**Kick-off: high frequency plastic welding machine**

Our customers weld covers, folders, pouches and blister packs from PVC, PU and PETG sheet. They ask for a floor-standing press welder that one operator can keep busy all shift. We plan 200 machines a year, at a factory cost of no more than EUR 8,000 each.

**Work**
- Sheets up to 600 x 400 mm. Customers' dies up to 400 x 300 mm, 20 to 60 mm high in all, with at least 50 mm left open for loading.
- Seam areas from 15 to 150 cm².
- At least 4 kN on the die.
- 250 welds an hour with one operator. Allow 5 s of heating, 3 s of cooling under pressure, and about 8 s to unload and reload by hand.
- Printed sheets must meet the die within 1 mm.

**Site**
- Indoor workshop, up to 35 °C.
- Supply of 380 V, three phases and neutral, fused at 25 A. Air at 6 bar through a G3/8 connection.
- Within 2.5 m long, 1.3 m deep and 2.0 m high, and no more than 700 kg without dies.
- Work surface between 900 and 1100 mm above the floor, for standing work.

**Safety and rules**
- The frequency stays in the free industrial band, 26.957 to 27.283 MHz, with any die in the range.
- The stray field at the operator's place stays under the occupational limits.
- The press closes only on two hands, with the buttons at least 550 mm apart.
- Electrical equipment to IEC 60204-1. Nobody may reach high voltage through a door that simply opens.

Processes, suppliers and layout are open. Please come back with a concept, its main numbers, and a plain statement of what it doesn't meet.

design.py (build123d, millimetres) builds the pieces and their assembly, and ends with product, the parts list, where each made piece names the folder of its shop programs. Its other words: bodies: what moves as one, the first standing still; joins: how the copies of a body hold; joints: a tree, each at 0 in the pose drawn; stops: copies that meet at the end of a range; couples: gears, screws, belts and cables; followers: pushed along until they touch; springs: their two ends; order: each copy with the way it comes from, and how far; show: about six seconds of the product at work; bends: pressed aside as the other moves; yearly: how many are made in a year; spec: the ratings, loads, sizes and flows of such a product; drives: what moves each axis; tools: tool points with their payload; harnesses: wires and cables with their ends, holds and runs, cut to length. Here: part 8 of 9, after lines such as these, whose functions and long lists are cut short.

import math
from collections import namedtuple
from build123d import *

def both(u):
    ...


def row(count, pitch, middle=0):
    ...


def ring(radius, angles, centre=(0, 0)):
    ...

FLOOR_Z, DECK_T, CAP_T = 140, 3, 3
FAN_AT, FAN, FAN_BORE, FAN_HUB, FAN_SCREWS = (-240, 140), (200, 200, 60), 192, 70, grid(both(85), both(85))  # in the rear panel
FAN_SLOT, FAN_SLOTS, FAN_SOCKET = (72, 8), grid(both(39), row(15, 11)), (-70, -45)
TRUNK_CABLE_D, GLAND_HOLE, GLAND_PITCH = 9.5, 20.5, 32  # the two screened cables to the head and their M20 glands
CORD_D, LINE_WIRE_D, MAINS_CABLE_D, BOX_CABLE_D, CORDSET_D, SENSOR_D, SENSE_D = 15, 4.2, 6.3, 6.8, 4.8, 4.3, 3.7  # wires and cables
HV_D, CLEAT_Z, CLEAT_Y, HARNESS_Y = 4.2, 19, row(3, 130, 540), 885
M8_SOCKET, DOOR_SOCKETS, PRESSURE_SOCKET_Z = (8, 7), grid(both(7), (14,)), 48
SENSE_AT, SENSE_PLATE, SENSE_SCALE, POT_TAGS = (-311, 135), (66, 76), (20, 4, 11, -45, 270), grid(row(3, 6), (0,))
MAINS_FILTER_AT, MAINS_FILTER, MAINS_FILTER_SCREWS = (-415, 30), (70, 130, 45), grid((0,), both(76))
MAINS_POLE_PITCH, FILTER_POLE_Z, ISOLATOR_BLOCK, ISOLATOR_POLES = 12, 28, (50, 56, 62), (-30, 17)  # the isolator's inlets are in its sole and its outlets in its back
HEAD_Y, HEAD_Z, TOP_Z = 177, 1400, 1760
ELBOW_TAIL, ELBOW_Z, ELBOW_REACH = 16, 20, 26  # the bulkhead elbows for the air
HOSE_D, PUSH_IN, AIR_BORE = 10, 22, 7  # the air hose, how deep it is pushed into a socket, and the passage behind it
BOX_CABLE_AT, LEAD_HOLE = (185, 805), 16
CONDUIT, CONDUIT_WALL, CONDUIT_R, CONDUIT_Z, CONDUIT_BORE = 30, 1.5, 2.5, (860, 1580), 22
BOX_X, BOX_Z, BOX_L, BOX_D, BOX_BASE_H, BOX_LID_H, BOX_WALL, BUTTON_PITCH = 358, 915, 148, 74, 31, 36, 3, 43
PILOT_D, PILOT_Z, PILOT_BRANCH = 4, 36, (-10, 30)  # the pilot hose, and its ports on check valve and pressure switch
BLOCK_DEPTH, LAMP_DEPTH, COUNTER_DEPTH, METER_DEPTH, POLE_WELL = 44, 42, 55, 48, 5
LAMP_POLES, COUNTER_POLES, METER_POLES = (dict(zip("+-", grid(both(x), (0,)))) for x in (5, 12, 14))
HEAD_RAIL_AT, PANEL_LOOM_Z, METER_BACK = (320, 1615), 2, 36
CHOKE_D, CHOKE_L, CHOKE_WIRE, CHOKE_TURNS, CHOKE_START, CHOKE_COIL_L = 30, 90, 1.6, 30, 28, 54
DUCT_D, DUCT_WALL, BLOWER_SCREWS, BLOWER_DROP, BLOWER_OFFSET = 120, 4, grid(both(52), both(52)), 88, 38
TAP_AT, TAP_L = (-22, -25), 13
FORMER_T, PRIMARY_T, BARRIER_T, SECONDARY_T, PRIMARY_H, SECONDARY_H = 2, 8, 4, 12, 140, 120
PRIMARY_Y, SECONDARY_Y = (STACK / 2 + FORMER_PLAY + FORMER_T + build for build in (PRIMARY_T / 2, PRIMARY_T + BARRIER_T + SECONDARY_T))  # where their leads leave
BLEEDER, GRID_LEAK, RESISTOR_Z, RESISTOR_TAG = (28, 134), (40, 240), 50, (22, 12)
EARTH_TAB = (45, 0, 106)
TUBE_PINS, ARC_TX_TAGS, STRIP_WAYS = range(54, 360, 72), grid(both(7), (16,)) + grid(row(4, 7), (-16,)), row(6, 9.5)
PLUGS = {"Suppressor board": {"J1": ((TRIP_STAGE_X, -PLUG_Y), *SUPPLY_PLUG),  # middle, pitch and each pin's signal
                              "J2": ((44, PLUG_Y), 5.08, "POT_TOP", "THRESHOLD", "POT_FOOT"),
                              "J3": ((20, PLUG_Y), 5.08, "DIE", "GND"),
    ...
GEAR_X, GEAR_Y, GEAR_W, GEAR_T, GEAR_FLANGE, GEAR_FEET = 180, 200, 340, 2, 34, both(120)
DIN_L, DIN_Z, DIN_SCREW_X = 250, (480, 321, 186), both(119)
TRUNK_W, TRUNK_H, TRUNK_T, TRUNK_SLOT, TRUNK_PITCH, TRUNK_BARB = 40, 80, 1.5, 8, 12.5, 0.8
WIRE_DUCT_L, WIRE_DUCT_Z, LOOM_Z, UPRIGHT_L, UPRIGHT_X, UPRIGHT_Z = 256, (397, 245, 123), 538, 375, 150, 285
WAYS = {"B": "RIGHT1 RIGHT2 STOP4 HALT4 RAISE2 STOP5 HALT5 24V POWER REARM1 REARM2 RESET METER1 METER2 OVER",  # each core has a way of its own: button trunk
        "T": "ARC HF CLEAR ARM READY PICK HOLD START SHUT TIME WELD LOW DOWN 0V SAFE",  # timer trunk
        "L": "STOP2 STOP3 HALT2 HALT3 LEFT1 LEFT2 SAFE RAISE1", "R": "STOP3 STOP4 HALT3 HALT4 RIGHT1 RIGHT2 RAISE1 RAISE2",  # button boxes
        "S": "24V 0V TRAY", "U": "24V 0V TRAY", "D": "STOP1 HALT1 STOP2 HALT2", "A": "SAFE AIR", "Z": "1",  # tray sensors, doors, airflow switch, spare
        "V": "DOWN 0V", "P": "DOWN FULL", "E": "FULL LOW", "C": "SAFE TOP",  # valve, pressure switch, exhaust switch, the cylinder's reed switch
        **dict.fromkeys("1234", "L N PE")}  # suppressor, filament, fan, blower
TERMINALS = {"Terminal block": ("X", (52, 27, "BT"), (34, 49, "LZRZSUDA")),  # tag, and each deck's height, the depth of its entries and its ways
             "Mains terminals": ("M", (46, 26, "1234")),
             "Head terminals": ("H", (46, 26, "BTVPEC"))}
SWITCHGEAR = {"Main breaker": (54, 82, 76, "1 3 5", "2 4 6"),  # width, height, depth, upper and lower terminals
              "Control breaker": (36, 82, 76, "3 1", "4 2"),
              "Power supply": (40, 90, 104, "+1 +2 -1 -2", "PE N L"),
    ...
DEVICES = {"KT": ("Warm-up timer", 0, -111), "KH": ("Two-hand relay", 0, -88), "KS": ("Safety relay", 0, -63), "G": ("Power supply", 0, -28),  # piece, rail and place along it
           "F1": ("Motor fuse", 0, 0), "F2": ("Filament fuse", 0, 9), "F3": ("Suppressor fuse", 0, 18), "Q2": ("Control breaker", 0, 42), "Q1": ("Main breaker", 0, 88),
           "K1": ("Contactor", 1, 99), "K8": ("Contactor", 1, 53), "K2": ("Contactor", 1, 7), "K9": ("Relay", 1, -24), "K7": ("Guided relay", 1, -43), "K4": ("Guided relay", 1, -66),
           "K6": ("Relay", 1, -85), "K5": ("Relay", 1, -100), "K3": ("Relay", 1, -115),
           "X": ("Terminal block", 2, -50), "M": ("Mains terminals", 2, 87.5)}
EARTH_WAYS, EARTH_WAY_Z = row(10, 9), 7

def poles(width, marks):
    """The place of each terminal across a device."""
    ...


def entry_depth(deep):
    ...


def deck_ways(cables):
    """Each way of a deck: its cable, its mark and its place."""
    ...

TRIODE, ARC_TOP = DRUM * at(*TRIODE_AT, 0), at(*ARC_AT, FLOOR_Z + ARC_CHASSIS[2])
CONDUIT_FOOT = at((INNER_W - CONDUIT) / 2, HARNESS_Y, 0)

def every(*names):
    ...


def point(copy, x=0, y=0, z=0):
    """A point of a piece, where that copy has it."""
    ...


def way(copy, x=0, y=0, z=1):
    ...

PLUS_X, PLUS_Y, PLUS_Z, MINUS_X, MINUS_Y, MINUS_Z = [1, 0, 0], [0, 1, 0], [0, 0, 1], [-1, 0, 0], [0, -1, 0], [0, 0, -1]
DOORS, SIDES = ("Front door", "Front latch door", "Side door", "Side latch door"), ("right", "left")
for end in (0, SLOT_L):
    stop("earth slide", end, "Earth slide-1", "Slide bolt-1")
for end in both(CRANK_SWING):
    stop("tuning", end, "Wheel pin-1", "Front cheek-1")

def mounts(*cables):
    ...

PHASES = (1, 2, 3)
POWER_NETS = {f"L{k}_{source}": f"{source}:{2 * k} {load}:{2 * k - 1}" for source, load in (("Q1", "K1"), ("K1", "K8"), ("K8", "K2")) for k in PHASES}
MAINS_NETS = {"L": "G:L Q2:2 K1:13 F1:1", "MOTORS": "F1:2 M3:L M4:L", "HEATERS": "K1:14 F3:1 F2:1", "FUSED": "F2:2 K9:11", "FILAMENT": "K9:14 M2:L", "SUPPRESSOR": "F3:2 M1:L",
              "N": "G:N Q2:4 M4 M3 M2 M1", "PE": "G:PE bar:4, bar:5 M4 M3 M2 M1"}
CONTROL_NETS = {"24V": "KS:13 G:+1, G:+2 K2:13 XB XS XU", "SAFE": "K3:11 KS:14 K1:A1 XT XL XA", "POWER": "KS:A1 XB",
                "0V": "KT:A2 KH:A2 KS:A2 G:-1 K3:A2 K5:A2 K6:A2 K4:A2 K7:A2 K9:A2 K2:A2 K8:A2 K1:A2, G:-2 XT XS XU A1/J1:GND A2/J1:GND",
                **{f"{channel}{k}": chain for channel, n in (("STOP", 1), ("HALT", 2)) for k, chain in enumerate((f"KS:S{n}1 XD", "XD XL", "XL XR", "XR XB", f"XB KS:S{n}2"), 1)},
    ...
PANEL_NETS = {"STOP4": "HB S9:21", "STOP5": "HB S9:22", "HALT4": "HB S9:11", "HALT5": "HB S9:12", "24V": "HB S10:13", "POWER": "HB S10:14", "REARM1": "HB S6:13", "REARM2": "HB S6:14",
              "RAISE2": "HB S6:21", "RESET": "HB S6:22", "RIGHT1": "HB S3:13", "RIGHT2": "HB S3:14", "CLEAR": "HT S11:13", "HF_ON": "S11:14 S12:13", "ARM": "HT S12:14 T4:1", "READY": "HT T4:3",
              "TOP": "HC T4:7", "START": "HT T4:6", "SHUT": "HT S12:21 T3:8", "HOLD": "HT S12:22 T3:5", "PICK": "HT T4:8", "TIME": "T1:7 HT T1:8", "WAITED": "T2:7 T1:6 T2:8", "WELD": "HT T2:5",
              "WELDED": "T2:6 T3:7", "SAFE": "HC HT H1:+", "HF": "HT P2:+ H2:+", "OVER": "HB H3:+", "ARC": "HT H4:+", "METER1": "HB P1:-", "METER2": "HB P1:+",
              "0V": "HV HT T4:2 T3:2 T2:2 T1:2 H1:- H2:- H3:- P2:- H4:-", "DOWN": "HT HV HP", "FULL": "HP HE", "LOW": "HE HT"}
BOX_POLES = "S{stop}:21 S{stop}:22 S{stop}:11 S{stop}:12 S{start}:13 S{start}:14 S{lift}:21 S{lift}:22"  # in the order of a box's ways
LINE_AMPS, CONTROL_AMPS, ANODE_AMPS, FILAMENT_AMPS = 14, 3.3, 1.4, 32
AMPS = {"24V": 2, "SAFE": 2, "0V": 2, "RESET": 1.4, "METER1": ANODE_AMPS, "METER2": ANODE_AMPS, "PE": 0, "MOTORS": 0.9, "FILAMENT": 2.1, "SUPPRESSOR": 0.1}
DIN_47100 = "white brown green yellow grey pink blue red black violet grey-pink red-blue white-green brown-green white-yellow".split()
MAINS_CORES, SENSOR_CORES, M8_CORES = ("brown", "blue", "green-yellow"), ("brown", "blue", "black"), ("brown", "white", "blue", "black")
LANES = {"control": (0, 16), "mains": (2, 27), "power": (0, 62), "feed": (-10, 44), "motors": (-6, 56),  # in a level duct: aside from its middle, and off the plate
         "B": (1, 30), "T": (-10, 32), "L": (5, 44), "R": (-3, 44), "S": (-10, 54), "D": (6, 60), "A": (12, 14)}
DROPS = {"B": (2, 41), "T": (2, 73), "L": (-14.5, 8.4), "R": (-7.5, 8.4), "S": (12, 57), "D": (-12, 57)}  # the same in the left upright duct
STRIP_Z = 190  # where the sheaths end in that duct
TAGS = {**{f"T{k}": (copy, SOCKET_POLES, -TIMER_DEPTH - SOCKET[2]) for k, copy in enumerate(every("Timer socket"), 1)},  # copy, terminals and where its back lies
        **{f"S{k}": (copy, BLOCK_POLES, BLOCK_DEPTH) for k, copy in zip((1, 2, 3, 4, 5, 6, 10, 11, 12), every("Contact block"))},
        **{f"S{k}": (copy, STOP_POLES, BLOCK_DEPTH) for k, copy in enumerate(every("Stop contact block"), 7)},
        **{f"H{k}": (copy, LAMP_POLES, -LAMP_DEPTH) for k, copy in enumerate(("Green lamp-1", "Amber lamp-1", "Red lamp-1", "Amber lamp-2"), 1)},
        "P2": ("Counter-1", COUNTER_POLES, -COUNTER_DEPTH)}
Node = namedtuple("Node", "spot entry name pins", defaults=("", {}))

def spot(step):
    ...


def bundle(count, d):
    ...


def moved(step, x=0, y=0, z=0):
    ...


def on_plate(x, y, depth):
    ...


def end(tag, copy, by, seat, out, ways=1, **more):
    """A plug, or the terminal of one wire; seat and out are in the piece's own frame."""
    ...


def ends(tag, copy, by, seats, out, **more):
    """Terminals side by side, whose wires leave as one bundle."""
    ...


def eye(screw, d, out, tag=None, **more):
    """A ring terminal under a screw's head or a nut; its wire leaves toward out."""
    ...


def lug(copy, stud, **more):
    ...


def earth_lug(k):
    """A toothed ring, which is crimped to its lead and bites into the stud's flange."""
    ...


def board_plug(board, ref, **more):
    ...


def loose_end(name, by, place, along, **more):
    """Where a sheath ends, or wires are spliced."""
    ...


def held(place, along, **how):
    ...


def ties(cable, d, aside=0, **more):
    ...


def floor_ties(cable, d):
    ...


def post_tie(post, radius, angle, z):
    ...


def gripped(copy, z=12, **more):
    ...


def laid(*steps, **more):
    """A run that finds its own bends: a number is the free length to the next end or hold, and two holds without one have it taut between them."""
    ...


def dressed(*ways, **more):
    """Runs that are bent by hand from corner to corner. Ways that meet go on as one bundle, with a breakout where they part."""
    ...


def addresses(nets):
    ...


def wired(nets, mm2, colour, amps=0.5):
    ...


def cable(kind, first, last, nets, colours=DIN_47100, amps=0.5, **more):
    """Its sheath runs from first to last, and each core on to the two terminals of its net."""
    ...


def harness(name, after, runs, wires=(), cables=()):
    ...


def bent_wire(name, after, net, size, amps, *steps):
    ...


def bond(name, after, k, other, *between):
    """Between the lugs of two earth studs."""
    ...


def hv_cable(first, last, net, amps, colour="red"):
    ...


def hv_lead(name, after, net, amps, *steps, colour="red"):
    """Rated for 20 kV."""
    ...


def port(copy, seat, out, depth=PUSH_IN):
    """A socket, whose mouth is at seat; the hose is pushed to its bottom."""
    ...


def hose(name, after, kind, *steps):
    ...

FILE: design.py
def rail_poles(side):
    """Every terminal on a rail, in its piece's frame; a feed-through terminal is taken on the given side."""
    found = {}
    for piece, (width, high, deep, *rows) in SWITCHGEAR.items():
        for copy, tag in zip(every(piece), [tag for tag, device in DEVICES.items() if device[0] == piece]):
            found.update({f"{tag}:{mark}": (copy, (x, y, entry_depth(deep))) for marks, y in zip(rows, both(-high / 2)) for mark, x in poles(width, marks).items()})
    for piece, (tag, *decks) in TERMINALS.items():
        found.update({f"{tag}{sign}:{mark}": (f"{piece}-1", (x, side * high / 2, depth)) for high, depth, cables in decks for sign, mark, x in deck_ways(cables)})
    return found


def rail_ends(nets, side=1, pitch=TRUNK_PITCH, only="", **more):
    """The ferrules of these nets at the rails, gathered by device and by the duct's slot that they pass."""
    known, groups = rail_poles(side), {}
    for address in addresses(nets):
        if address in known and address.startswith(only):
            (tag, mark), (copy, seat) = address.split(":"), known[address]
            along = Vector(point(copy, *seat)).dot(Vector(way(copy, *PLUS_X))) - GEAR_X
            groups.setdefault((tag, copy, math.copysign(1, seat[1]), along // pitch if pitch else 0), {})[mark] = seat
    return [ends(tag, copy, "ferrule", seats, (0, side, 0), **more) for (tag, copy, side, slot), seats in groups.items()]


def into_duct(step, lane, toward, wide=False):
    """From a terminal through the nearest slot to a lane, and along that to a place across the plate. Above the top rail the lane is a tied loom."""
    (aside, deep), (x, depth, y) = LANES[lane], moved(step, -GEAR_X, -GEAR_Y, -FLOOR_Z)
    slot, duct = x if wide or y > DIN_Z[0] else (x // TRUNK_PITCH + 0.5) * TRUNK_PITCH, min(WIRE_DUCT_Z, key=lambda duct: abs(duct - y))
    if y > DIN_Z[0]:
        level, inward = LOOM_Z, [(x, LOOM_Z, -depth)]
    else:
        wall, passing = duct + math.copysign(TRUNK_W / 2 - 8 + abs(x - slot), y - duct), slot + max(-0.5, min(0.5, x - slot))
        level, inward = duct + aside, [] if wide else [(passing, wall, min(-depth, TRUNK_H - 12))]
    return [step, *[on_plate(*corner) for corner in (*inward, (slot, level, deep), (toward, level, deep))]]


def by_upright(steps, lane, side, foot=2, **more):
    """The ways of a loom, which meet in an upright duct beside a level one."""
    aside, deep = LANES[lane]
    x = side * UPRIGHT_X + aside
    return [[*into_duct(step, lane, x, **more), on_plate(x, WIRE_DUCT_Z[foot] + aside, deep)] for step in steps]


def dropped(sign, nets, after):
    """A cable's sheath ends in the left upright duct, and its cores go on to the underside of their terminals."""
    (dx, depth), (aside, deep), inner = DROPS[sign], LANES[sign], 20 - UPRIGHT_X
    strip, level = loose_end(f"X{sign} strip", "strip", on_plate(dx - UPRIGHT_X, STRIP_Z, depth), PLUS_Z), WIRE_DUCT_Z[2] + aside
    return strip, dressed([strip, on_plate(dx - UPRIGHT_X, level + 25, depth), on_plate(dx - UPRIGHT_X, level, deep), on_plate(inner, level, deep)],
                          *[into_duct(node, sign, inner) for node in rail_ends(nets, -1, only="X", after=after)])


def up_duct(sign):
    """A cable's lane in the left upright duct, to its mouth."""
    dx, depth = DROPS[sign]
    return [on_plate(dx - UPRIGHT_X, z, depth) for z in (UPRIGHT_Z, UPRIGHT_Z + UPRIGHT_L / 2)]


def beside_head_rail(nodes, x, y, *onward):
    """From terminals in the head to an upright spine beside them, and on from one of its ends."""
    return [[node, (x, y, spot(node)[2]), (x, y, spot(onward[0])[2]), *onward] for node in nodes]


def device_end(tag, nets, **more):
    """The ferrules in the back of a timer, button, lamp or counter."""
    copy, places, back = TAGS[tag]
    return ends(tag, copy, "ferrule", {mark: (*place, back) for mark, place in places.items() if f"{tag}:{mark}" in addresses(nets)}, (0, 0, math.copysign(1, back)), **more)


def earth_ways(side, *numbers):
    return ends("bar", "Earth bar-1", "ferrule", {str(k): (EARTH_WAYS[k - 1], 5 * side, EARTH_WAY_Z) for k in numbers}, (0, side, 0))


def strip_ways(copy, side, *numbers, lift=45, **more):
    """Narrow forks, whose barrels are bent up by this angle."""
    return ends("strip", copy, "fork M3.5", {str(k): (STRIP_WAYS[k - 1], 5 * side, 12) for k in numbers}, (0, *ring(1, [90 - side * (90 - lift)])[0]), **more)


def resistor_tag(copy, side, size=BLEEDER, **more):
    (d, length), (inset, high) = size, RESISTOR_TAG
    return end(copy, copy, "solder", (0, side * (length / 2 - inset), RESISTOR_Z + d / 2 + high), PLUS_Z, **more)


def diode_pole(k, *out):
    return eye(f"Pole screw-{k}", 4, out)


DUCTS = ([(duct, point(duct), (WIRE_DUCT_L / 2, TRUNK_W / 2)) for duct in every("Wire duct")] + [(duct, point(duct), (TRUNK_W / 2, UPRIGHT_L / 2)) for duct in every("Upright duct")])
PLATE_BUILT, SWITCHGEAR_IN, FRAME_BUILT, ALL_IN = every("Gear screw")[-1], "Gear head bolt-1", mounts("box")[-1], mounts("airflow")[-1]  # the steps after which harnesses are laid
RECTIFIER_BUILT, LID_BUILT, DRUM_BUILT, DRUM_IN = mounts("rectifier")[-1], "Grid bolt-1", "Filament nut-2", "Leg bolt-4"
PRESS_BUILT, HEAD_RAIL_IN = "Cylinder screw-4", "Head rail screw-2"


# The gear plate is wired on the bench: 380 V and 220 V change ducts on the right, and 24 V on the left
def power_loom():
    return harness("Power loom", PLATE_BUILT, dressed(*by_upright(rail_ends(POWER_NETS, pitch=0), "power", 1, foot=1, wide=True)), wired(POWER_NETS, 4, "black", LINE_AMPS))


def mains_loom():
    bar, (aside, deep) = earth_ways(1, 4, 5), LANES["mains"]
    x = spot(bar)[0] - GEAR_X
    earth = [bar, on_plate(x, 78, EARTH_WAY_Z), on_plate(x, 95, deep), *[on_plate(along, WIRE_DUCT_Z[2] + aside, deep) for along in (x, UPRIGHT_X + aside)]]
    return harness("Mains loom", PLATE_BUILT, dressed(*by_upright(rail_ends(MAINS_NETS), "mains", 1), earth), wired(MAINS_NETS, 1, "black", CONTROL_AMPS))


def control_loom():
    supply, meter, suppressor = board_plug("Overload board", "J1"), board_plug("Overload board", "J3", keyed="by coding pins"), board_plug("Suppressor board", "J1", after=SWITCHGEAR_IN)
    risen, root = [moved(supply, y=-36), moved(meter, x=18, y=-46)], on_plate(-UPRIGHT_X, WIRE_DUCT_Z[2], LANES["control"][1])
    x, y, z = spot(suppressor)
    runs = dressed(*by_upright(rail_ends(CONTROL_NETS) + risen, "control", -1), [supply, risen[0]], [meter, moved(meter, y=-46), risen[1]],
                   [root, moved(root, x=-35), (root[0] - 45, y, root[2]), (x, y, root[2]), suppressor])
    return harness("Control loom", PLATE_BUILT, runs, wired(CONTROL_NETS, 0.5, "dark blue"))


# Mains and earth
def mains_inlet():
    """The cord lies beside the cabinet; its protective core goes to the earth bar in a bow, and so lets go last."""
    lines = [f"L{k}" for k in PHASES] + ["N"]
    tip, *coil = [(x, y, CORD_D / 2) for x, y in ((680, 1080), (680, 420), (630, 340), (580, 420), (580, 1000), (530, 1080), (480, 1000), (480, 300))]
    cord = Node(tip, {"by": "open", "at": list(tip), "out": MINUS_Y}, "supply", {f"supply:{mark}": mark for mark in [*lines, "PE"]})
    strip = loose_end("cord strip", "strip", point("Mains gland-1", z=-16), MINUS_X)
    line = ends("filter", "Mains filter-1", "ferrule", {mark: (x, -MAINS_FILTER[1] / 2, FILTER_POLE_Z) for mark, x in zip([*lines, "PE"], row(5, MAINS_POLE_PITCH))}, MINUS_Y)
    bar, plate, fork = earth_ways(1, 8, 9, 10), earth_lug(18), moved(strip, x=-22)
    runs = (laid(cord, 2700, *coil, (500, 160, 60), (480, 115, 170), gripped("Mains gland-1"), strip)
            + dressed([strip, fork, moved(fork, z=45), (*spot(line)[:2], 300), line], [fork, (292, 100, 195), (292, 145, 227), moved(bar, z=30), bar], [plate, moved(plate, -4, 0, -34), moved(fork, z=45)], cover="sleeve"))
    nets = {**{f"{mark}_CORD": f"supply:{mark} filter:{mark}" for mark in lines}, "PE": "supply:PE bar:10"}
    return harness("Mains cord", "@inlet plate", runs, [("PE", a, b, "4 mm2 green-yellow", 0) for a, b in (("bar:9", "filter:PE"), ("bar:8", plate.name))],
                   [cable("5x4 black rubber cord H07RN-F", cord, strip, nets, ("brown", "black", "grey", "blue", "green-yellow"), LINE_AMPS + CONTROL_AMPS, d=CORD_D)])

def isolator_leads():
    (wide, high, deep), xs, lines = ISOLATOR_BLOCK, row(4, MAINS_POLE_PITCH), [f"L{k}" for k in PHASES] + ["N"]
    load = ends("filter", "Mains filter-1", "ferrule", {mark: (x, MAINS_FILTER[1] / 2, FILTER_POLE_Z) for mark, x in zip(lines, row(5, MAINS_POLE_PITCH))}, PLUS_Y)
    inlets = ends("Q0", "Isolator block-1", "ferrule", {mark: (x, -high / 2, ISOLATOR_POLES[0]) for mark, x in zip(lines, xs[::-1])}, MINUS_Y)
    outlets = ends("Q0", "Isolator block-1", "ferrule", dict(zip("2468", [(x, ISOLATOR_POLES[1], -deep) for x in xs[::-1]])), MINUS_Z)
    nets = {"L1_ISOLATOR": "Q0:2 Q1:1 Q2:1", "L2_ISOLATOR": "Q0:4 Q1:3", "L3_ISOLATOR": "Q0:6 Q1:5", "N_ISOLATOR": "Q0:8 Q2:3"}
    y, z = spot(outlets)[1], FLOOR_Z + LOOM_Z
    ways = [[node, (*spot(node)[:2], z), (spot(node)[0], y, z), moved(outlets, x=-35, z=z - spot(outlets)[2]), moved(outlets, x=-18), outlets] for node in rail_ends(nets, pitch=0)]
    return [harness("Filter leads", "Filter nut-2", dressed([load, inlets]), wired({f"{mark}_FILTER": f"filter:{mark} Q0:{mark}" for mark in lines}, 4, "black", LINE_AMPS + CONTROL_AMPS)),
            harness("Isolator leads", "@inlet plate", dressed(*ways), wired(nets, 4, "black", LINE_AMPS + CONTROL_AMPS))]


def bonds():
    bar = earth_ways(-1, 7)
    return [harness("Cabinet bond", SWITCHGEAR_IN, dressed([earth_lug(11), (320, 175, 150), moved(bar, z=-25), bar]), [("PE", "Stud nut-11", "bar:7", "6 mm2 green-yellow", 0)]),
            bond("Front door", "Door pivot-8", 1, 6, 210, (-300, 30, 185), (-325, 55, 165)),
            bond("Front latch door", "Door pivot-8", 2, 7, 210, (300, 30, 185), (325, 55, 165)),
            bond("Side door", "Door pivot-8", 3, 8, 195, (-378, 950, 185), (-362, 920, 170)),
            bond("Side latch door", "Door pivot-8", 4, 9, 200, (-378, 100, 185), (-350, 130, 160)),
            bond("Right panel", "Stud nut-10", 5, 10, 300, (380, 870, 205), (335, 830, 195), (315, 885, 160)),
            bond("Rear panel", "Stud nut-12", 16, 12, 300, (270, 1010, 180), (235, 940, 160), (260, 900, 148)),
            bond("C-frame", "Frame bolt-8", 14, 13, 165, (-220, 1025, 790)),
            bond("Back cover", "Stud nut-15", 17, 15, 320, (-170, 1085, 1040), (-210, 1050, 1040)),
            bond("Core", "Transformer nut-4", 19, 20, 140, (25, 245, 146)),
            bond("Control panel", "Stud nut-22", 22, 21, 320, (-175, 215, 1660), (-175, 275, 1620), (-205, 270, 1560))]


def transformer_feed():
    """Out of the right upright duct, and along the back of the gear plate."""
    nets = {f"L{k}_K2": f"K2:{2 * k} strip:{2 * k}" for k in PHASES}
    strip, (first, last), edge = strip_ways("Terminal strip-2", 1, 2, 4, 6, after=SWITCHGEAR_IN), ties("feed", bundle(3, LINE_WIRE_D)), GEAR_W / 2 + 14
    out = into_duct(*rail_ends(nets, pitch=0), "feed", edge, wide=True)
    x, y, z = spot(strip)
    level, back = spot(first)[2], spot(first)[1]
    return harness("Transformer feed", PLATE_BUILT, dressed([*out, (GEAR_X + edge, back, level), first, last, (x + 30, back, level), (x, back + 35, level), (x, y - 45, level + 8), strip]), wired(nets, 4, "black", LINE_AMPS))


def mains_cores(k, live, load):
    """The three cores of a 220 V cable, from the underside of its terminals."""
    return {live: f"M{k}:L {load}:1", "N": f"M{k} {load}:2", "PE": f"M{k} {load}:3"}


def through_duct(nets, x, depth):
    """A sheath that ends in the lowest duct, under its terminals."""
    strip = loose_end("M strip", "strip", on_plate(x, WIRE_DUCT_Z[2] - 14, depth), PLUS_Z)
    return strip, [[node, moved(node, z=-28), moved(strip, z=12), strip] for node in rail_ends(nets, -1)]


def filament_supply():
    nets = mains_cores(2, "FILAMENT", "T")
    (first, cores), last, holds = through_duct(nets, 92, 42), loose_end("T strip", "strip", (-218, 525, 215), PLUS_Z), floor_ties("filament", MAINS_CABLE_D)
    boots = [end(f"T:{k}", boot, "ring M6", (0, 0, 20), PLUS_Z, drawn=boot) for k, boot in enumerate(every("Terminal boot"), 1)]
    boots = [boot._replace(name=f"T {k}", entry={**boot.entry, "on": "Filament transformer-1"}) for k, boot in enumerate(boots, 1)]
    tab = end("T:3", "Filament transformer-1", "spade 6.3", EARTH_TAB, PLUS_Z)._replace(name="T earth")
    top = moved(last, z=65)
    runs = (laid(first, 164, (265, 150, 170), holds[0], holds[1], 90, (0, 152, FLOOR_Z + 4), holds[2], 84, holds[3], holds[4], 121, holds[5], holds[6], 101, last)
            + dressed(*cores, [tab, moved(tab, z=top[2] - spot(tab)[2]), top, last], *[[boot, (*spot(boot)[:2], top[2]), (-250, 570, top[2]), (top[0], 555, top[2]), top] for boot in boots]))
    return harness("Filament supply", ALL_IN, runs, cables=[cable("3x1 black cable", first, last, nets, MAINS_CORES, AMPS["FILAMENT"])])


def suppressor_supply():
    nets = {"SUPPRESSOR": "M1:L strip:1", "N": "M1 strip:2", "PE": "M1 chassis:1"}
    (first, cores), last, holds = through_duct(nets, 83, 70), loose_end("strip end", "strip", (-240, 68, FLOOR_Z + 4), PLUS_X), floor_ties("suppressor", MAINS_CABLE_D)
    strip, earth = strip_ways("Terminal strip-1", -1, 1, 2, lift=0), eye("Return nut-4", 6, MINUS_Y, "chassis")
    fork = (spot(strip)[0], *spot(last)[1:])
    runs = (laid(first, 175, (255, 127, 170), holds[0], 145, holds[1], 112, holds[2], holds[3], 50, last)
            + dressed(*cores, [last, fork, moved(strip, y=-34), strip], [fork, (-312, 68, 155), moved(earth, y=-35, z=8), earth]))
    return harness("Suppressor supply", ALL_IN, runs, cables=[cable("3x1 black cable", first, last, nets, MAINS_CORES, AMPS["SUPPRESSOR"])])


def motor_cables():
    """Along the right rail; the fan's plug is drawn out when the rear panel comes off."""
    fan_nets, blower_nets = mains_cores(3, "MOTORS", "fan"), mains_cores(4, "MOTORS", "blower")
    (aside, deep), both_on, fan_on = LANES["motors"], ties("motors", bundle(2, MAINS_CABLE_D))[:3], ties("motors", MAINS_CABLE_D)[3:]
    strip = loose_end("M strip", "strip", on_plate(UPRIGHT_X, WIRE_DUCT_Z[2] + aside, deep), PLUS_X)
    fan = end("fan", "Cabinet fan-1", "Mini-Fit 3", (FAN_SOCKET[0], -FAN[1] / 2 - 6, FAN_SOCKET[1]), MINUS_Y, 3, row=PLUS_X)
    blower = end("blower", "Blower-1", "lead", (132, BLOWER_OFFSET, -BLOWER_DROP - 25), PLUS_X, 3, pitch=2.6)
    runs = (dressed(*[[*into_duct(node, "motors", UPRIGHT_X - 20), strip] for nets in (fan_nets, blower_nets) for node in rail_ends(nets, -1)])
            + laid(strip, 215, (375, 150, 255), (392, 200, 190), *both_on) + laid(both_on[2], 190, (385, 655, 165), (345, 678, 172), *floor_ties("blower", MAINS_CABLE_D), 161, (190, 720, 170), blower)
            + laid(both_on[2], 171, *fan_on, 182, (388, 980, 180), *ties("fan", MAINS_CABLE_D), 210, (370, 975, 370), (320, 985, 380), fan))
    return harness("Motor cables", ALL_IN, runs, cables=[cable("3x1 black cable", strip, load, nets, MAINS_CORES, 0.9) for load, nets in ((fan, fan_nets), (blower, blower_nets))])


# 24 V cables
def trunks():
    """Two cables, threaded into the C-frame before that is lowered onto the deck. Each braid is earthed all round in its glands, where it leaves the cabinet and where it enters the head."""
    wall, (column,), (x, y, z) = ties("trunk", 2 * TRUNK_CABLE_D), ties("column", 2 * TRUNK_CABLE_D), CONDUIT_FOOT.position
    runs, cables = laid(*wall, 914, (x, y - 22, 812), *[(x, y, high) for high in CONDUIT_Z], column), []
    for k, sign, aside, (to_wall, to_bulkhead, to_head) in ((2, "B", 5, (308, 285, 167)), (1, "T", -5, (332, 297, 176))):
        nets, (head,) = dict.fromkeys(WAYS[sign].split(), f"X{sign} H{sign}"), ties("head trunk", TRUNK_CABLE_D, aside)
        (first, cores), last = dropped(sign, nets, SWITCHGEAR_IN), loose_end(f"H{sign} strip", "strip", moved(head, y=-80), PLUS_Y)
        deck, bulkhead = gripped(f"Trunk gland-{k}", after="@C-frame"), gripped(f"Trunk gland-{k + 2}")
        runs += cores + laid(first, deck, to_wall, moved(deck, 25, 15, 52), (175, 215 + 2 * aside, 798), wall[0])
        runs += laid(column, to_bulkhead, (spot(bulkhead)[0] + 10, y - 40, 1708), bulkhead, to_head, head, last)
        runs += dressed(*beside_head_rail(rail_ends(nets, only="H", after=HEAD_RAIL_IN), 186 + 14 * k, 396 - 14 * k, moved(last, y=-18), last), cover="ties")
        cables.append(cable("16x0.34 screened grey cable", first, last, nets))
    return harness("Trunks", FRAME_BUILT, runs, cables=cables)


def box_cable(k, sign, side, rise, under_hood, outside, **cover):
    """Its tie inside the box takes a pull; the cores go round the box's floor, so that the lid can be lifted."""
    nets = {net: f"X{sign} {pole}" for net, pole in zip(WAYS[sign].split(), BOX_POLES.format(start=k, lift=k + 3, stop=k + 6).split())}
    (first, cores), box, high = dropped(sign, nets, SWITCHGEAR_IN), f"Button box-{k}", BOX_BASE_H / 2
    last, blocks = loose_end("box strip", "strip", point(box, BOX_L / 2 - 15, 0, high), way(box, *PLUS_X)), [device_end(f"S{k + n}", nets) for n in (0, 3, 6)]
    grommet, hub = point("Harness grommet-1", 0, 5 * side, 0), point(box, 0, 12, 9)
    gland, tie = gripped(f"Pedestal gland-{k}"), gripped(f"Cable tie-{k}", 1.8, after=f"Cable tie-{k}")
    riser = ties("riser", BOX_CABLE_D, DROPS[sign][0] + 10, after=SWITCHGEAR_IN)
    runs = laid(first, *riser, rise, moved(grommet, 28, 28, -58), moved(grommet, z=-15), moved(grommet, z=15), *under_hood, gland) + laid(gland, *outside, tie, **cover) + laid(tie, last)
    inside = dressed([last, point(box, BOX_L / 2 - 26, 0, high), point(box, 38, 24, 9), point(box, 14, 24, 9), hub], *[[block, (*spot(block)[:2], hub[2]), hub] for block in blocks])
    return harness(f"{SIDES[2 - k].capitalize()} box cable", FRAME_BUILT, cores + runs + inside, cables=[cable("8x0.34 white cable", first, last, nets)])


def box_cables():
    """The left one hangs in a loop, and is sleeved where that lies against the pedestal's corner."""
    left, *right = ties("box", BOX_CABLE_D)
    return [box_cable(1, "L", -1, 282, [(-45, 165, 810), left, 192, (-215, *BOX_CABLE_AT)], [380, (-305, 165, 802), (-303, 80, 786), (-282, 8, 796), (-258, 2, 862), (-256, 18, 912)], cover="white sleeve"),
            box_cable(2, "R", 1, 282, [(-30, 170, 815), *right[::-1], 158, (215, *BOX_CABLE_AT)], [330, (310, 165, 802), (298, 80, 798), (278, 38, 840), (256, 22, 905)])]


def tray_sensors():
    """Both leads lie on the hood under the anvil, leave the table by a cross plate's window and drop through the deck."""
    nets = [{net: f"X{sign} {sensor}:{n}" for n, net in enumerate(WAYS[sign].split(), 1)} for sign, sensor in zip("SU", SIDES)]
    right, left = (end(side, sensor, "lead", (0, 0, -20), MINUS_Z, 3, pitch=1.5) for side, sensor in zip(SIDES, every("Tray sensor")))
    strip, cores = dropped("S", {net: f"{chain}, {nets[1][net]}" for net, chain in nets[0].items()}, SWITCHGEAR_IN)
    alone, shared, grommet = ties("table", SENSOR_D)[:2], ties("table", bundle(2, SENSOR_D))[2], point("Lead grommet-1")
    bearer, deck = (ties(seat, bundle(2, SENSOR_D))[0] for seat in ("bearer", "deck"))
    runs = (laid(right, 200, (200, 425, 930), *alone, 171, shared) + laid(left, 315, (-170, 345, 925), (-125, 430, 865), shared)
            + laid(shared, 510, (-278, 496, 878), (-312, 500, 842), (-338, 398, 770), moved(grommet, z=5), moved(grommet, z=-25), (-305, 295, 680), bearer, 180, deck, 558, (20, 205, 712), (50, 168, 700), (46, 146, 655), *up_duct("S")[::-1], strip))
    return harness("Tray sensors", "Table bolt-6", cores + runs, cables=[cable("3x0.25 red cable", strip, sensor, cores, SENSOR_CORES, 0.1) for sensor, cores in zip((right, left), nets)])


def door_chain():
    """Cordsets take both channels from switch to switch on two cores, and back from the end plug on the other two."""
    def socket(k, side, **more):
        x, z = DOOR_SOCKETS[side]
        return end(f"D{k}", f"Door switch-{k}", "M8 4", (x, -10 - M8_SOCKET[1], z), MINUS_Y, 4, keyed="by the reach of its cable", **more)

    def cordset(k, *between):
        first, last = socket(k, 0), socket(k + 1, 1)
        nets = {net: f"D{k}:{n} D{k + 1}:{n}" for n, net in enumerate((f"STOP1_{k}", f"HALT1_{k}", "STOP2", "HALT2"), 1)}
        return harness(f"Door cordset {k}", ALL_IN, laid(first, *between, last), cables=[cable("4x0.25 grey cable", first, last, nets, M8_CORES, 0.1)])

    nets, plug = {net: f"XD D1:{n}" for n, net in enumerate(WAYS["D"].split(), 1)}, socket(1, 1, after=ALL_IN)
    strip, cores = dropped("D", nets, PLATE_BUILT)
    return [harness("Door cable", PLATE_BUILT, cores + laid(strip, 428, *up_duct("D"), (30, 125, 655), (80, 112, 670), plug), cables=[cable("4x0.25 grey cable", strip, plug, nets, M8_CORES, 0.1)]),
            cordset(1, 215, (50, 112, 690), (-50, 112, 690)), cordset(2, 220, (-130, 115, 672), (-220, 150, 665), *ties("door", CORDSET_D), 140, (-270, 420, 676)), cordset(3, 205, (-295, 480, 672), (-295, 570, 672))]


def airflow_cable():
    nets, (aside, deep) = {net: f"XA switch:{n}" for n, net in enumerate(WAYS["A"].split(), 1)}, LANES["A"]
    strip, holds = loose_end("XA strip", "strip", on_plate(40, WIRE_DUCT_Z[2] + aside, deep), PLUS_X), ties("airflow", SENSOR_D)
    switch, mouth = end("switch", "Airflow switch-1", "screw", (22, 0, 40), PLUS_X, 2, pitch=5), on_plate(GEAR_W / 2 + 16, WIRE_DUCT_Z[2] + aside, deep)
    x, y, z = spot(holds[0])
    runs = dressed(*[[*into_duct(node, "A", 25), strip] for node in rail_ends(nets, -1)], [strip, mouth, (x, 225, mouth[2] - 30), (x, 225, z), *holds, (x, spot(switch)[1], z + 20), moved(switch, x=25), switch])
    return harness("Airflow cable", ALL_IN, runs, cables=[cable("2x0.25 grey cable", strip, switch, nets, amps=0.1)])


def head_cables():
    """The reed switch's lead has a bow, so that the switch can be slid along its tie rod."""
    valve = end("valve", "Solenoid valve-1", "lead", (80, 13, 45), PLUS_Y, 2, pitch=1.5)
    pressure, exhaust = (end(tag, f"{tag.capitalize()} switch-1", "M8 4", (15 + M8_SOCKET[1], 0, PRESSURE_SOCKET_Z), PLUS_X, 4, keyed="by its label and the reach of its cable") for tag in ("pressure", "exhaust"))
    reed = end("reed", "Stroke sensor-1", "lead", (0, 14, 18.5), PLUS_Y, 2, pitch=1.5)
    loads = [("2x0.34", valve, {"DOWN": "HV valve:1", "0V": "HV valve:2"}, SENSOR_CORES), ("4x0.25", pressure, {"DOWN": "HP pressure:1", "FULL": "HP pressure:4"}, M8_CORES[::3]),
             ("4x0.25", exhaust, {"FULL": "HE exhaust:1", "LOW": "HE exhaust:2"}, M8_CORES), ("2x0.25", reed, {"SAFE": "HC reed:1", "TOP": "HC reed:2"}, SENSOR_CORES)]
    (back,), side, front = ties("bulkhead", bundle(3, CORDSET_D)), ties("head", bundle(3, CORDSET_D))[0], ties("head", bundle(4, CORDSET_D))[1]
    strip = loose_end("H strip", "strip", moved(front, y=-35), PLUS_Y)
    runs = (laid(valve, 120, (122, 618, 1650), back) + laid(pressure, 210, (55, 622, 1725), (115, 636, 1695), back) + laid(exhaust, 195, (45, 596, 1600), (92, 612, 1630), back) + laid(back, 125, (205, 625, 1675), side, 111, front, strip)
            + laid(reed, 315, (75, 375, 1730), (130, 470, 1725), (195, 500, 1695), front)
            + dressed(*[steps for size, load, nets, colours in loads for steps in beside_head_rail(rail_ends(nets), 190, 362, (188, 388, 1690), moved(strip, y=-15), strip)], cover="ties"))
    return harness("Head cables", HEAD_RAIL_IN, runs, cables=[cable(f"{size} grey cable", strip, load, nets, colours, 0.2) for size, load, nets, colours in loads])


def panel_loom():
    """Tied along the back of the panel; it reaches the terminals by a wrapped loop, so that the panel can be drawn 200 forward."""
    *spine, foot = ties("panel", 14)
    (wall,), (y, z) = ties("loop", 16, after=HEAD_RAIL_IN), spot(spine[0])[1:]
    meter = ends("P1", "Meter-1", "ring M5", {mark: (*place, -METER_BACK) for mark, place in METER_POLES.items()}, PLUS_Y, row=PLUS_Y)
    devices, feed = [device_end(tag, PANEL_NETS) for tag in TAGS if any(address.startswith(f"{tag}:") for address in addresses(PANEL_NETS))], (52, y, z)
    ways = [[meter, (0, spot(meter)[1], z), (0, y, z), feed], [feed, (spot(foot)[0], y, z - 25), foot], spine]
    for node in devices:
        x, back, high = spot(node)
        clear = back + 18 if high > z - 60 else HEAD_Y + COUNTER_DEPTH + 16
        ways.append([node, (x, clear, high), (x, clear, z), (round(x / 26) * 26, y, z), feed])
    fan = beside_head_rail(rail_ends(PANEL_NETS, -1, only="H", after=HEAD_RAIL_IN), 203, 272, (203, 272, 1532), moved(wall, z=12), wall)
    loop = laid(foot, 340, (65, 205, 1450), (100, 255, 1435), (190, 260, 1440), wall, cover="grey spiral")
    return harness("Panel loom", "Timer socket-4", dressed(*ways, *fan, cover="ties") + loop, wired(PANEL_NETS, 0.75, "dark blue"))


# High-voltage supply
def primary_leads():
    """The coils' own ends, sleeved; the three finishes are crimped together under an insulating cap."""
    nets = {**{f"L{k}_K2": f"coil{k}:start strip:{2 * k}" for k in PHASES}, "STAR": ", ".join(f"coil{k}:finish star:1" for k in PHASES)}
    coils = [ends(f"coil{k}", coil, "lead", {mark: (x, -PRIMARY_Y, -PRIMARY_H / 2) for mark, x in zip(("start", "finish"), both(4))}, MINUS_Z) for k, coil in enumerate(every("Primary coil"), 1)]
    strip, (x, y, z) = strip_ways("Terminal strip-2", -1, 2, 4, 6), moved(coils[1], y=-38, z=-14)
    star = loose_end("star", "splice", (x - 15, y, z + 70), MINUS_Z)
    ways = [[coil, moved(coil, z=-14), (spot(coil)[0], y, z), (x, y, z)] for coil in coils]
    return harness("Primary leads", RECTIFIER_BUILT, dressed(*ways, [(x, y, z), (x, y, 355), strip], [(x, y, z + 25), (x - 15, y, z + 40), star], cover="ties"), wired(nets, 2.5, "black silicone", LINE_AMPS))


def secondary_leads():
    starts, finishes = ([end(coil, coil, "lead", (0, SECONDARY_Y, z), PLUS_Y) for coil in every("Secondary coil")] for z in both(-50))
    star = loose_end("star", "splice", moved(finishes[1], 65, 45), PLUS_X)
    runs = laid(finishes[0], 235, (-80, 480, 230), star) + laid(finishes[1], 90, star) + laid(finishes[2], 90, star)
    return [harness("Secondary star", RECTIFIER_BUILT, runs, cables=[hv_cable(finish, star, "HV_STAR", 1.2) for finish in finishes]),
            *[hv_lead(f"Secondary lead {k}", RECTIFIER_BUILT, f"HV_{k}", 1.2, start, 250, (spot(start)[0] * 0.8, 485, 410), diode_pole(pole, *PLUS_Y)) for k, start, pole in zip(PHASES, starts, (1, 2, 6))],
            *[hv_lead(f"Diode link {k}", RECTIFIER_BUILT, f"HV_{k}", 0.8, diode_pole(k, 1, -2, 0), 95 + 15 * k, point(f"Pole screw-{k}", 45, -25, 5 + 12 * k), diode_pole(k + 3, -1, -2, 0)) for k in PHASES]]


def smoothing_leads():
    """Each bleeder has its own two leads, so that one break leaves the capacitor a way to discharge."""
    def stud(k, *out):
        return eye(f"Capacitor nut-{k}", 5, out)

    after, (front, side) = "Capacitor nut-2", ties("rectifier", HV_D)
    return [hv_lead("Damping lead", after, "HV+", 0.2, diode_pole(9, *MINUS_Y), 90, (0, 295, 475), front, 190, (92, 298, 468), side, 330, (150, 480, 450), (235, 510, 320), resistor_tag("Damping resistor-1", -1)),
            hv_lead("Damping link", after, "HV_DAMPED", 0.2, resistor_tag("Damping resistor-1", 1), 90, (267, 605, 250), resistor_tag("Bleeder-1", 1)),
            hv_lead("Capacitor minus", after, "HV-", 0.2, diode_pole(12, *PLUS_X), 305, (175, 335, 470), (215, 345, 340), stud(1, *MINUS_X), colour="black"),
            hv_lead("Bleeder 1 plus", after, "HV_DAMPED", 0.2, stud(2, *PLUS_Y), 320, (298, 435, 330), (295, 570, 295), resistor_tag("Bleeder-1", 1)),
            hv_lead("Bleeder 2 plus", after, "HV_DAMPED", 0.01, stud(2, 1, 2, 0), 325, (335, 435, 325), (337, 570, 295), resistor_tag("Bleeder-2", 1)),
            hv_lead("Bleeder 1 minus", after, "HV-", 0.01, stud(1, *PLUS_Y), 180, resistor_tag("Bleeder-1", -1), colour="black"),
            hv_lead("Bleeder 2 minus", after, "HV-", 0.01, stud(1, 1, 2, 0), 192, resistor_tag("Bleeder-2", -1), colour="black")]


def return_leads():
    """Minus goes to earth by two leads of its own: through the overload board, and through the minus resistor."""
    size, plug, bar, grommet = "1.5 mm2 black silicone", board_plug("Overload board", "J2", keyed="by coding pins"), earth_ways(1, 1), point("Plate grommet-1")
    measured, spare = diode_pole(10, *MINUS_Y), diode_pole(11, *MINUS_Y)
    (left,), (right,), live, earthed = ties("minus", 3, 2), ties("minus", 3, -2), resistor_tag("Minus resistor-1", 1), resistor_tag("Minus resistor-1", -1)
    stud = eye("Return nut-1", 6, PLUS_X)
    runs = dressed([measured, moved(measured, y=-85), moved(left, y=20, z=78), moved(left, z=22), left, moved(left, z=-50), moved(grommet, y=22, z=40), moved(grommet, y=22), moved(grommet, y=-58), moved(plug, y=-36), plug])
    runs += dressed([plug, moved(plug, y=-28), moved(bar, y=-40, z=8), moved(bar, -12, -20, 22), moved(bar, z=16), bar])
    return [harness("Anode return", ALL_IN, runs, [("HV-", measured.name, "A1/J2:RETURN", size, ANODE_AMPS), ("PE", "A1/J2:GND", "bar:1", "1.5 mm2 green-yellow", ANODE_AMPS)]),
            bent_wire("Minus lead", ALL_IN, "HV-", size, ANODE_AMPS, spare, moved(spare, y=-80), moved(right, 6, 20, 72), moved(right, z=22), right, moved(right, z=-35), moved(earthed, z=50), earthed),
            bent_wire("Minus earth", "Return nut-1", "PE", "2.5 mm2 green-yellow silicone", ANODE_AMPS, live, moved(live, z=25), moved(live, -20, -25, 25), moved(stud, x=37, z=6), stud)]


# Oscillator
def anode_leads():
    """From the rectifier by three cleats under the deck to the bypass capacitor in the drum's lid, and from the choke to the anode plate."""
    cleats, grommet = [held(point(cleat, z=CLEAT_Z), PLUS_Y, by=cleat) for cleat in every("Lead cleat")], point("Lid grommet-2")
    return [hv_lead("Anode lead", DRUM_IN, "HV+", ANODE_AMPS, diode_pole(7, *MINUS_X), 305, (-135, 338, 510), (-160, 350, 660), *cleats, 232, moved(grommet, y=-15, z=25), moved(grommet, z=-10), eye("Terminal bolt-1", 6, (-1, 2.6, 0))),
            hv_lead("Anode link", DRUM_BUILT, "ANODE", ANODE_AMPS, eye("Choke terminal-2", 6, MINUS_Y), 71, eye("Anode bolt-5", 6, PLUS_Y))]


def choke_leads(k, after, foot_net, head_net, amps, bolt, angle):
    """The winding's own two ends, sleeved: to the bypass capacitor, which lies at this angle, and to the screw in the former's tip."""
    coil, r, size = f"Choke coil-{k}", CHOKE_D / 2 + 2, "AWG14 brown PTFE"
    foot, head = (end(coil, coil, "lead", (*ring(r, [turn])[0], z), (*ring(1, [turn])[0], 0)) for turn, z in ((angle, 2), (angle, CHOKE_COIL_L - 1)))
    seat, tip = point(bolt), CHOKE_L - CHOKE_START + 2
    toward = Vector(spot(foot)) - Vector(seat)
    flat = toward - Vector(way(bolt)) * toward.dot(Vector(way(bolt)))
    bow = [point(coil, *ring(radius, [turn])[0], z) for radius, turn, z in ((30, angle, CHOKE_COIL_L - 1), (34, angle + 45, tip - 4), (26, angle + 90, tip))]
    return [bent_wire(f"Choke {k} foot", after, foot_net, size, amps, foot, tuple(Vector(seat) + flat.normalized() * 20 + Vector(way(bolt))), eye(bolt, 6, tuple(flat))),
            bent_wire(f"Choke {k} head", after, head_net, size, amps, head, *bow, eye(f"Choke terminal-{k}", 6, way(coil, *ring(1, [angle + 90])[0], 0)))]


def grid_leads():
    """The grid's direct current leaves the drum beside its bypass capacitor, crosses the lid, clears its edge in a bow and goes down a post to the grid leak."""
    live, earthed = (resistor_tag("Grid leak-1", side, GRID_LEAK) for side in both(1))
    bypass, grommet, lid, stud = eye("Terminal bolt-2", 6, (2, -0.6, 0)), point("Grid grommet-1"), ties("lid", HV_D), eye("Return nut-2", 6, MINUS_X)
    post = [post_tie("Drum post-1", 10 + HV_D / 2, 180, z) for z in (300, 90)]
    first, last = eye("Grid bolt-1", 6, (1, 0.3, 0)), eye("Choke terminal-1", 6, MINUS_Y)
    return [hv_lead("Grid lead", DRUM_IN, "GRID_BIAS", 0.25, bypass, 215, moved(grommet, z=-15), moved(grommet, y=-8, z=18), lid[0], 195, lid[1], lid[2], 138, (-205, 580, 682), lid[3],
                    185, (-222, 495, 665), (-215, 525, 630), *post, 235, (-255, 600, 330), live, colour="white"),
            bent_wire("Grid link", LID_BUILT, "GRID", "1.5 mm2 white PTFE", 0.25, first, moved(first, 28, 8, -1), moved(last, y=-55), last),
            bent_wire("Grid leak earth", "Return nut-2", "PE", "2.5 mm2 green-yellow silicone", 0.25, earthed, moved(earthed, z=22), moved(earthed, 35, 22, 22), moved(stud, x=-37, z=6), stud)]


def filament_leads():
    lugs = [lug(f"Filament lug-{k}", owner) for k, owner in enumerate(every("Triode", "Triode", "Filament transformer", "Filament transformer"), 1)]
    post, grommet = [post_tie("Drum post-1", 15.5, -90, z) for z in (90, 280)], point("Lid grommet-1")
    low, high = (-285, 430, 265), moved(grommet, 35, 12, -50)
    runs = dressed(*[[node, (spot(node)[0], 435, spot(node)[2]), low] for node in lugs[2:]], [lugs[0], moved(lugs[0], x=-35), high], [lugs[1], moved(lugs[1], y=-35), high],
                   [low, (-250, 450, 310), moved(post[0], z=-50), *post, moved(post[1], z=25), (-190, 495, 655), (-180, 510, 700), moved(grommet, z=30), moved(grommet, z=-34), high])
    first, last = eye("Filament nut-2", 6, (1, -1.8, 0)), eye("Terminal bolt-3", 6, (-1, 1.8, 0))
    return [harness("Filament leads", DRUM_IN, runs, [(net, lugs[k].name, lugs[k + 2].name, "10 mm2 black silicone", FILAMENT_AMPS) for k, net in enumerate(("CATHODE_STUD", "HEATER"))]),
            bent_wire("Heater bypass", DRUM_BUILT, "HEATER", "1.5 mm2 white PTFE", 1, first, moved(first, 14, -25), moved(last, -14, 25, -1), last)]


# Arc suppressor
def suppressor_wiring():
    def windings(**marks):
        return ends("T", "Suppressor transformer-1", "solder", {mark: (*ARC_TX_TAGS[k], 44) for mark, k in marks.items()}, PLUS_Z)

    def socket(**marks):
        tags = {mark: (*ring(22, TUBE_PINS)[k], 10) for mark, k in marks.items()}
        return [ends("V", "Suppressor socket-1", "solder", {mark: seat}, PLUS_Z) for mark, seat in tags.items()]

    after, size, top = "Board screw-6", "0.5 mm2 {} silicone", ARC_TOP.position.Z
    strip, primary, heater, winding = strip_ways("Terminal strip-1", 1, 1, 2), windings(L=0, N=1), windings(a=2, b=3), windings(end=4, middle=5)
    supply, electrodes, bow = board_plug("Suppressor board", "J4"), board_plug("Suppressor board", "J5"), top + 70
    fork, spine = (spot(heater)[0], 162, top + 38), [(x, 110, top + 34) for x in (-262, -240, -218)]
    return [harness("Suppressor primary", after, dressed([strip, moved(strip, -8, 22, 22), (-294, 150, top + 66), (-294, 204, top + 66), moved(primary, z=22), primary], cover="twisted"),
                    wired({"SUPPRESSOR": "strip:1 T:L", "N": "strip:2 T:N"}, 0.75, "black", AMPS["SUPPRESSOR"])),
            harness("Tetrode heater", after, dressed([heater, moved(heater, z=14), (*fork[:2], top + 58), fork], *[[node, moved(node, z=15), fork] for node in socket(a=1, b=0)]),
                    [(f"6V3_{mark.upper()}", f"T:{mark}", f"V:{mark}", size.format("white"), 0.9) for mark in "ab"]),
            harness("Suppressor winding", after, dressed([winding, (*spot(winding)[:2], bow), (*spot(supply)[:2], bow), supply]),
                    [(signal, f"T:{mark}", f"A2/J4:{signal}", size.format("red"), 0.03) for mark, signal in (("end", "WINDING"), ("middle", "MIDDLE"))]),
            harness("Tetrode leads", after, dressed(*[[node, moved(node, z=15), corner] for node, corner in zip(socket(SCREEN=2, CATHODE=3, GRID=4), spine)],
                                                    [*spine, (-200, 103, bow), (*spot(electrodes)[:2], bow), electrodes]),
                    [(signal, f"V:{signal}", f"A2/J5:{signal}", size.format("red"), 0.1) for signal in ("SCREEN", "CATHODE", "GRID")])]


def sensing_leads():
    """From the feed bar to the third choke, and from its bypass capacitor down the back of the gear plate; the screen is earthed at both ends."""
    bar, choke = eye("Feed nut-2", 6, (3, 0, -1)), eye("Choke terminal-3", 6, MINUS_Y)
    bypass, screen = (eye(screw, 6, MINUS_Z, tag, after="Return nut-3") for screw, tag in (("Terminal bolt-4", "bypass"), ("Return nut-3", "screen")))
    die, chassis = board_plug("Suppressor board", "J3", after=SWITCHGEAR_IN), eye("Floor screw-12", 5, PLUS_Y, after=SWITCHGEAR_IN)
    first, last = loose_end("column strip", "strip", (220, 1035, 895), PLUS_Z), loose_end("board strip", "strip", moved(die, 45, 22, 75), PLUS_X)
    wall, deck, plate = ties("sense", SENSE_D)[::-1], ties("tunnel", SENSE_D, after="@C-frame"), ties("signals", SENSE_D, 3, after=SWITCHGEAR_IN)
    grommet, under = point("Harness grommet-1", 8), ties("deck", SENSE_D, after=SWITCHGEAR_IN)[2]
    runs = (dressed(*[[node, moved(node, z=-25), moved(first, z=15), first] for node in (bypass, screen)], [last, moved(last, x=-25), moved(die, z=60), die])
            + dressed([die, moved(die, z=30), moved(die, 10, 30, 30), moved(chassis, y=30, z=6), chassis])
            + laid(first, 190, (222, 1020, 790), *wall, 145, (195, 240, 750), *deck)
            + laid(deck[-1], 300, (-32, 205, 768), moved(grommet, y=8, z=18), moved(grommet, z=-20), (-32, 190, 705), under, 190, (-15, 285, 700), (12, 230, 640), *plate, 145, (5, 215, 290), last))
    lead = cable("1x0.5 screened black cable", first, last, {"DIE": "bypass:1 A2/J3:DIE", "GND": "screen:1 A2/J3:GND"}, ("white", "bare"), 0.01, d=SENSE_D)
    return [bent_wire("Sensing link", "Feed nut-2", "PLATEN", "2.5 mm2 brown PTFE", 0.01, bar, moved(bar, x=60, z=-22), moved(choke, y=-110, z=15), moved(choke, y=-45), choke),
            harness("Sensing lead", FRAME_BUILT, runs, [("GND", "A2/J3:GND", chassis.name, "1 mm2 green-yellow", 0.1)], [lead])]


def sensitivity_cable():
    """Its screen joins the potentiometer's case to the suppressor's chassis."""
    pot = ends("pot", "Sensitivity pot-1", "solder", {**{str(k): (*tag, -22) for k, tag in enumerate(POT_TAGS, 1)}, "case": (0, 8, -16)}, MINUS_Z)
    plug, chassis = board_plug("Suppressor board", "J2"), eye("Floor screw-12", 5, PLUS_X, "chassis")
    bearer, deck = (ties(seat, CORDSET_D)[1] for seat in ("bearer", "deck"))
    first, last = loose_end("pot strip", "strip", moved(bearer, x=-28), MINUS_X), loose_end("board strip", "strip", (-45, 205, 290), PLUS_X)
    fork = moved(last, x=-18)
    runs = (dressed([pot, (*spot(pot)[:2], spot(first)[2]), first])
            + laid(first, bearer, 165, deck, 236, (-15, 222, 695), *ties("signals", CORDSET_D, -3), 115, (10, 208, 305), last)
            + dressed([last, fork, (*spot(plug)[:2], 280), plug], [fork, moved(fork, -5, 5, -20), (-12, 195, 200), moved(chassis, x=26, z=6), chassis]))
    nets = {**{signal: f"pot:{k} A2/J2:{signal}" for k, signal in enumerate(PLUGS["Suppressor board"]["J2"][2:], 1)}, "GND": "pot:case chassis:1"}
    return harness("Sensitivity cable", ALL_IN, runs, cables=[cable("3x0.25 screened grey cable", first, last, nets, [*DIN_47100[:3], "bare"], 0.01, d=CORDSET_D)])

def blocking_lead():
    """From the tetrode's cap along the floor, clear of the filament transformer, to the grid leak."""
    cap, floor, leg = end("Top cap-1", "Top cap-1", "lead", (0, 9, 0), PLUS_Y), floor_ties("tetrode", HV_D), post_tie("Drum leg-1", 11 + HV_D / 2, 180, 125)
    return hv_lead("Blocking lead", DRUM_IN, "GRID_BIAS", 0.25, cap, 280, (-250, 230, 280), floor[0], 52, floor[1], 104, (-218, 418, 156), floor[2], 180, (-200, 530, 160),
                   leg, 185, (-245, 610, 292), resistor_tag("Grid leak-1", -1, GRID_LEAK), colour="white")


# Air
def hoses():
    """The supply crosses the column between two bulkhead elbows, which also hold it."""
    main, pilot, after = f"orange PU hose {HOSE_D}x6.5", f"orange PU hose {PILOT_D}x2.5", PRESS_BUILT
    (side, bulkhead), valve = every("Air elbow"), "Solenoid valve-1"
    tails, mouths = ([port(elbow, seat, out) for elbow in (side, bulkhead)] for seat, out in (((0, 0, -ELBOW_TAIL), MINUS_Z), ((ELBOW_REACH, 0, ELBOW_Z), PLUS_X)))
    branches = [port(switch, (PILOT_BRANCH[0], -23, PILOT_BRANCH[1]), MINUS_Y, 8) for switch in every("Pressure switch", "Exhaust switch")]
    return [hose("Supply hose", after, main, port("Air unit-1", (-53, 0, 42), MINUS_X), 230, mouths[0]),
            hose("Column hose", after, main, tails[0], 250, tails[1]),
            hose("Valve hose", after, main, mouths[1], 175, port(valve, (0, -42, 13.5), MINUS_Y)),
            hose("Manifold hose", after, main, port(valve, (-12, 42, 13.5), PLUS_Y), 170, port("Pressure switch-1", (30, 0, 13.5), PLUS_X)),
            hose("Cap end hose", after, main, port("Pressure switch-1", (-30, 0, 13.5), MINUS_X), 330, (-170, 570, 1720), port("Flow control-1", (34, 0, 14), PLUS_X)),
            hose("Rod end hose", after, main, port(valve, (12, 42, 13.5), PLUS_Y), 435, (62, 600, 1690), (90, 555, 1640), (105, 505, 1530), port("Check valve-1", (34, 0, 14), PLUS_X)),
            hose("Pilot hose", after, pilot, branches[0], 305, (-95, 570, 1560), port("Check valve-1", (-22, 0, PILOT_Z), MINUS_X, 8)),
            hose("Exhaust hose", after, pilot, branches[1], 240, (-75, 560, 1500), (-75, 500, 1482), port("Check valve-1", (-22, 0, 14), MINUS_X, 8)),
            hose("Airflow hose", DRUM_IN, "clear PVC hose 6x4", port("Airflow switch-1", (-46, 0, 15), MINUS_X, 0), 275, (190, 745, 225), (120, 692, 275), port("Pressure tap-1", (0, 0, TAP_L), PLUS_Z, 0))]


HARNESSES = [
    power_loom(), mains_loom(), control_loom(),
    mains_inlet(), *isolator_leads(), *bonds(), transformer_feed(), filament_supply(), suppressor_supply(), motor_cables(),
    trunks(), *box_cables(), tray_sensors(), *door_chain(), airflow_cable(), head_cables(), panel_loom(),
    primary_leads(), *secondary_leads(), *smoothing_leads(), *return_leads(),
    *anode_leads(), *grid_leads(), *filament_leads(),
    *choke_leads(1, LID_BUILT, "GRID_BIAS", "GRID", 0.25, "Terminal bolt-2", 67), *choke_leads(2, LID_BUILT, "HV+", "ANODE", ANODE_AMPS, "Terminal bolt-1", -77),
    *choke_leads(3, "Choke bolt-3", "DIE", "PLATEN", 0.01, "Terminal bolt-4", -90),
    *suppressor_wiring(), *sensing_leads(), sensitivity_cable(), blocking_lead(), *hoses(),
]
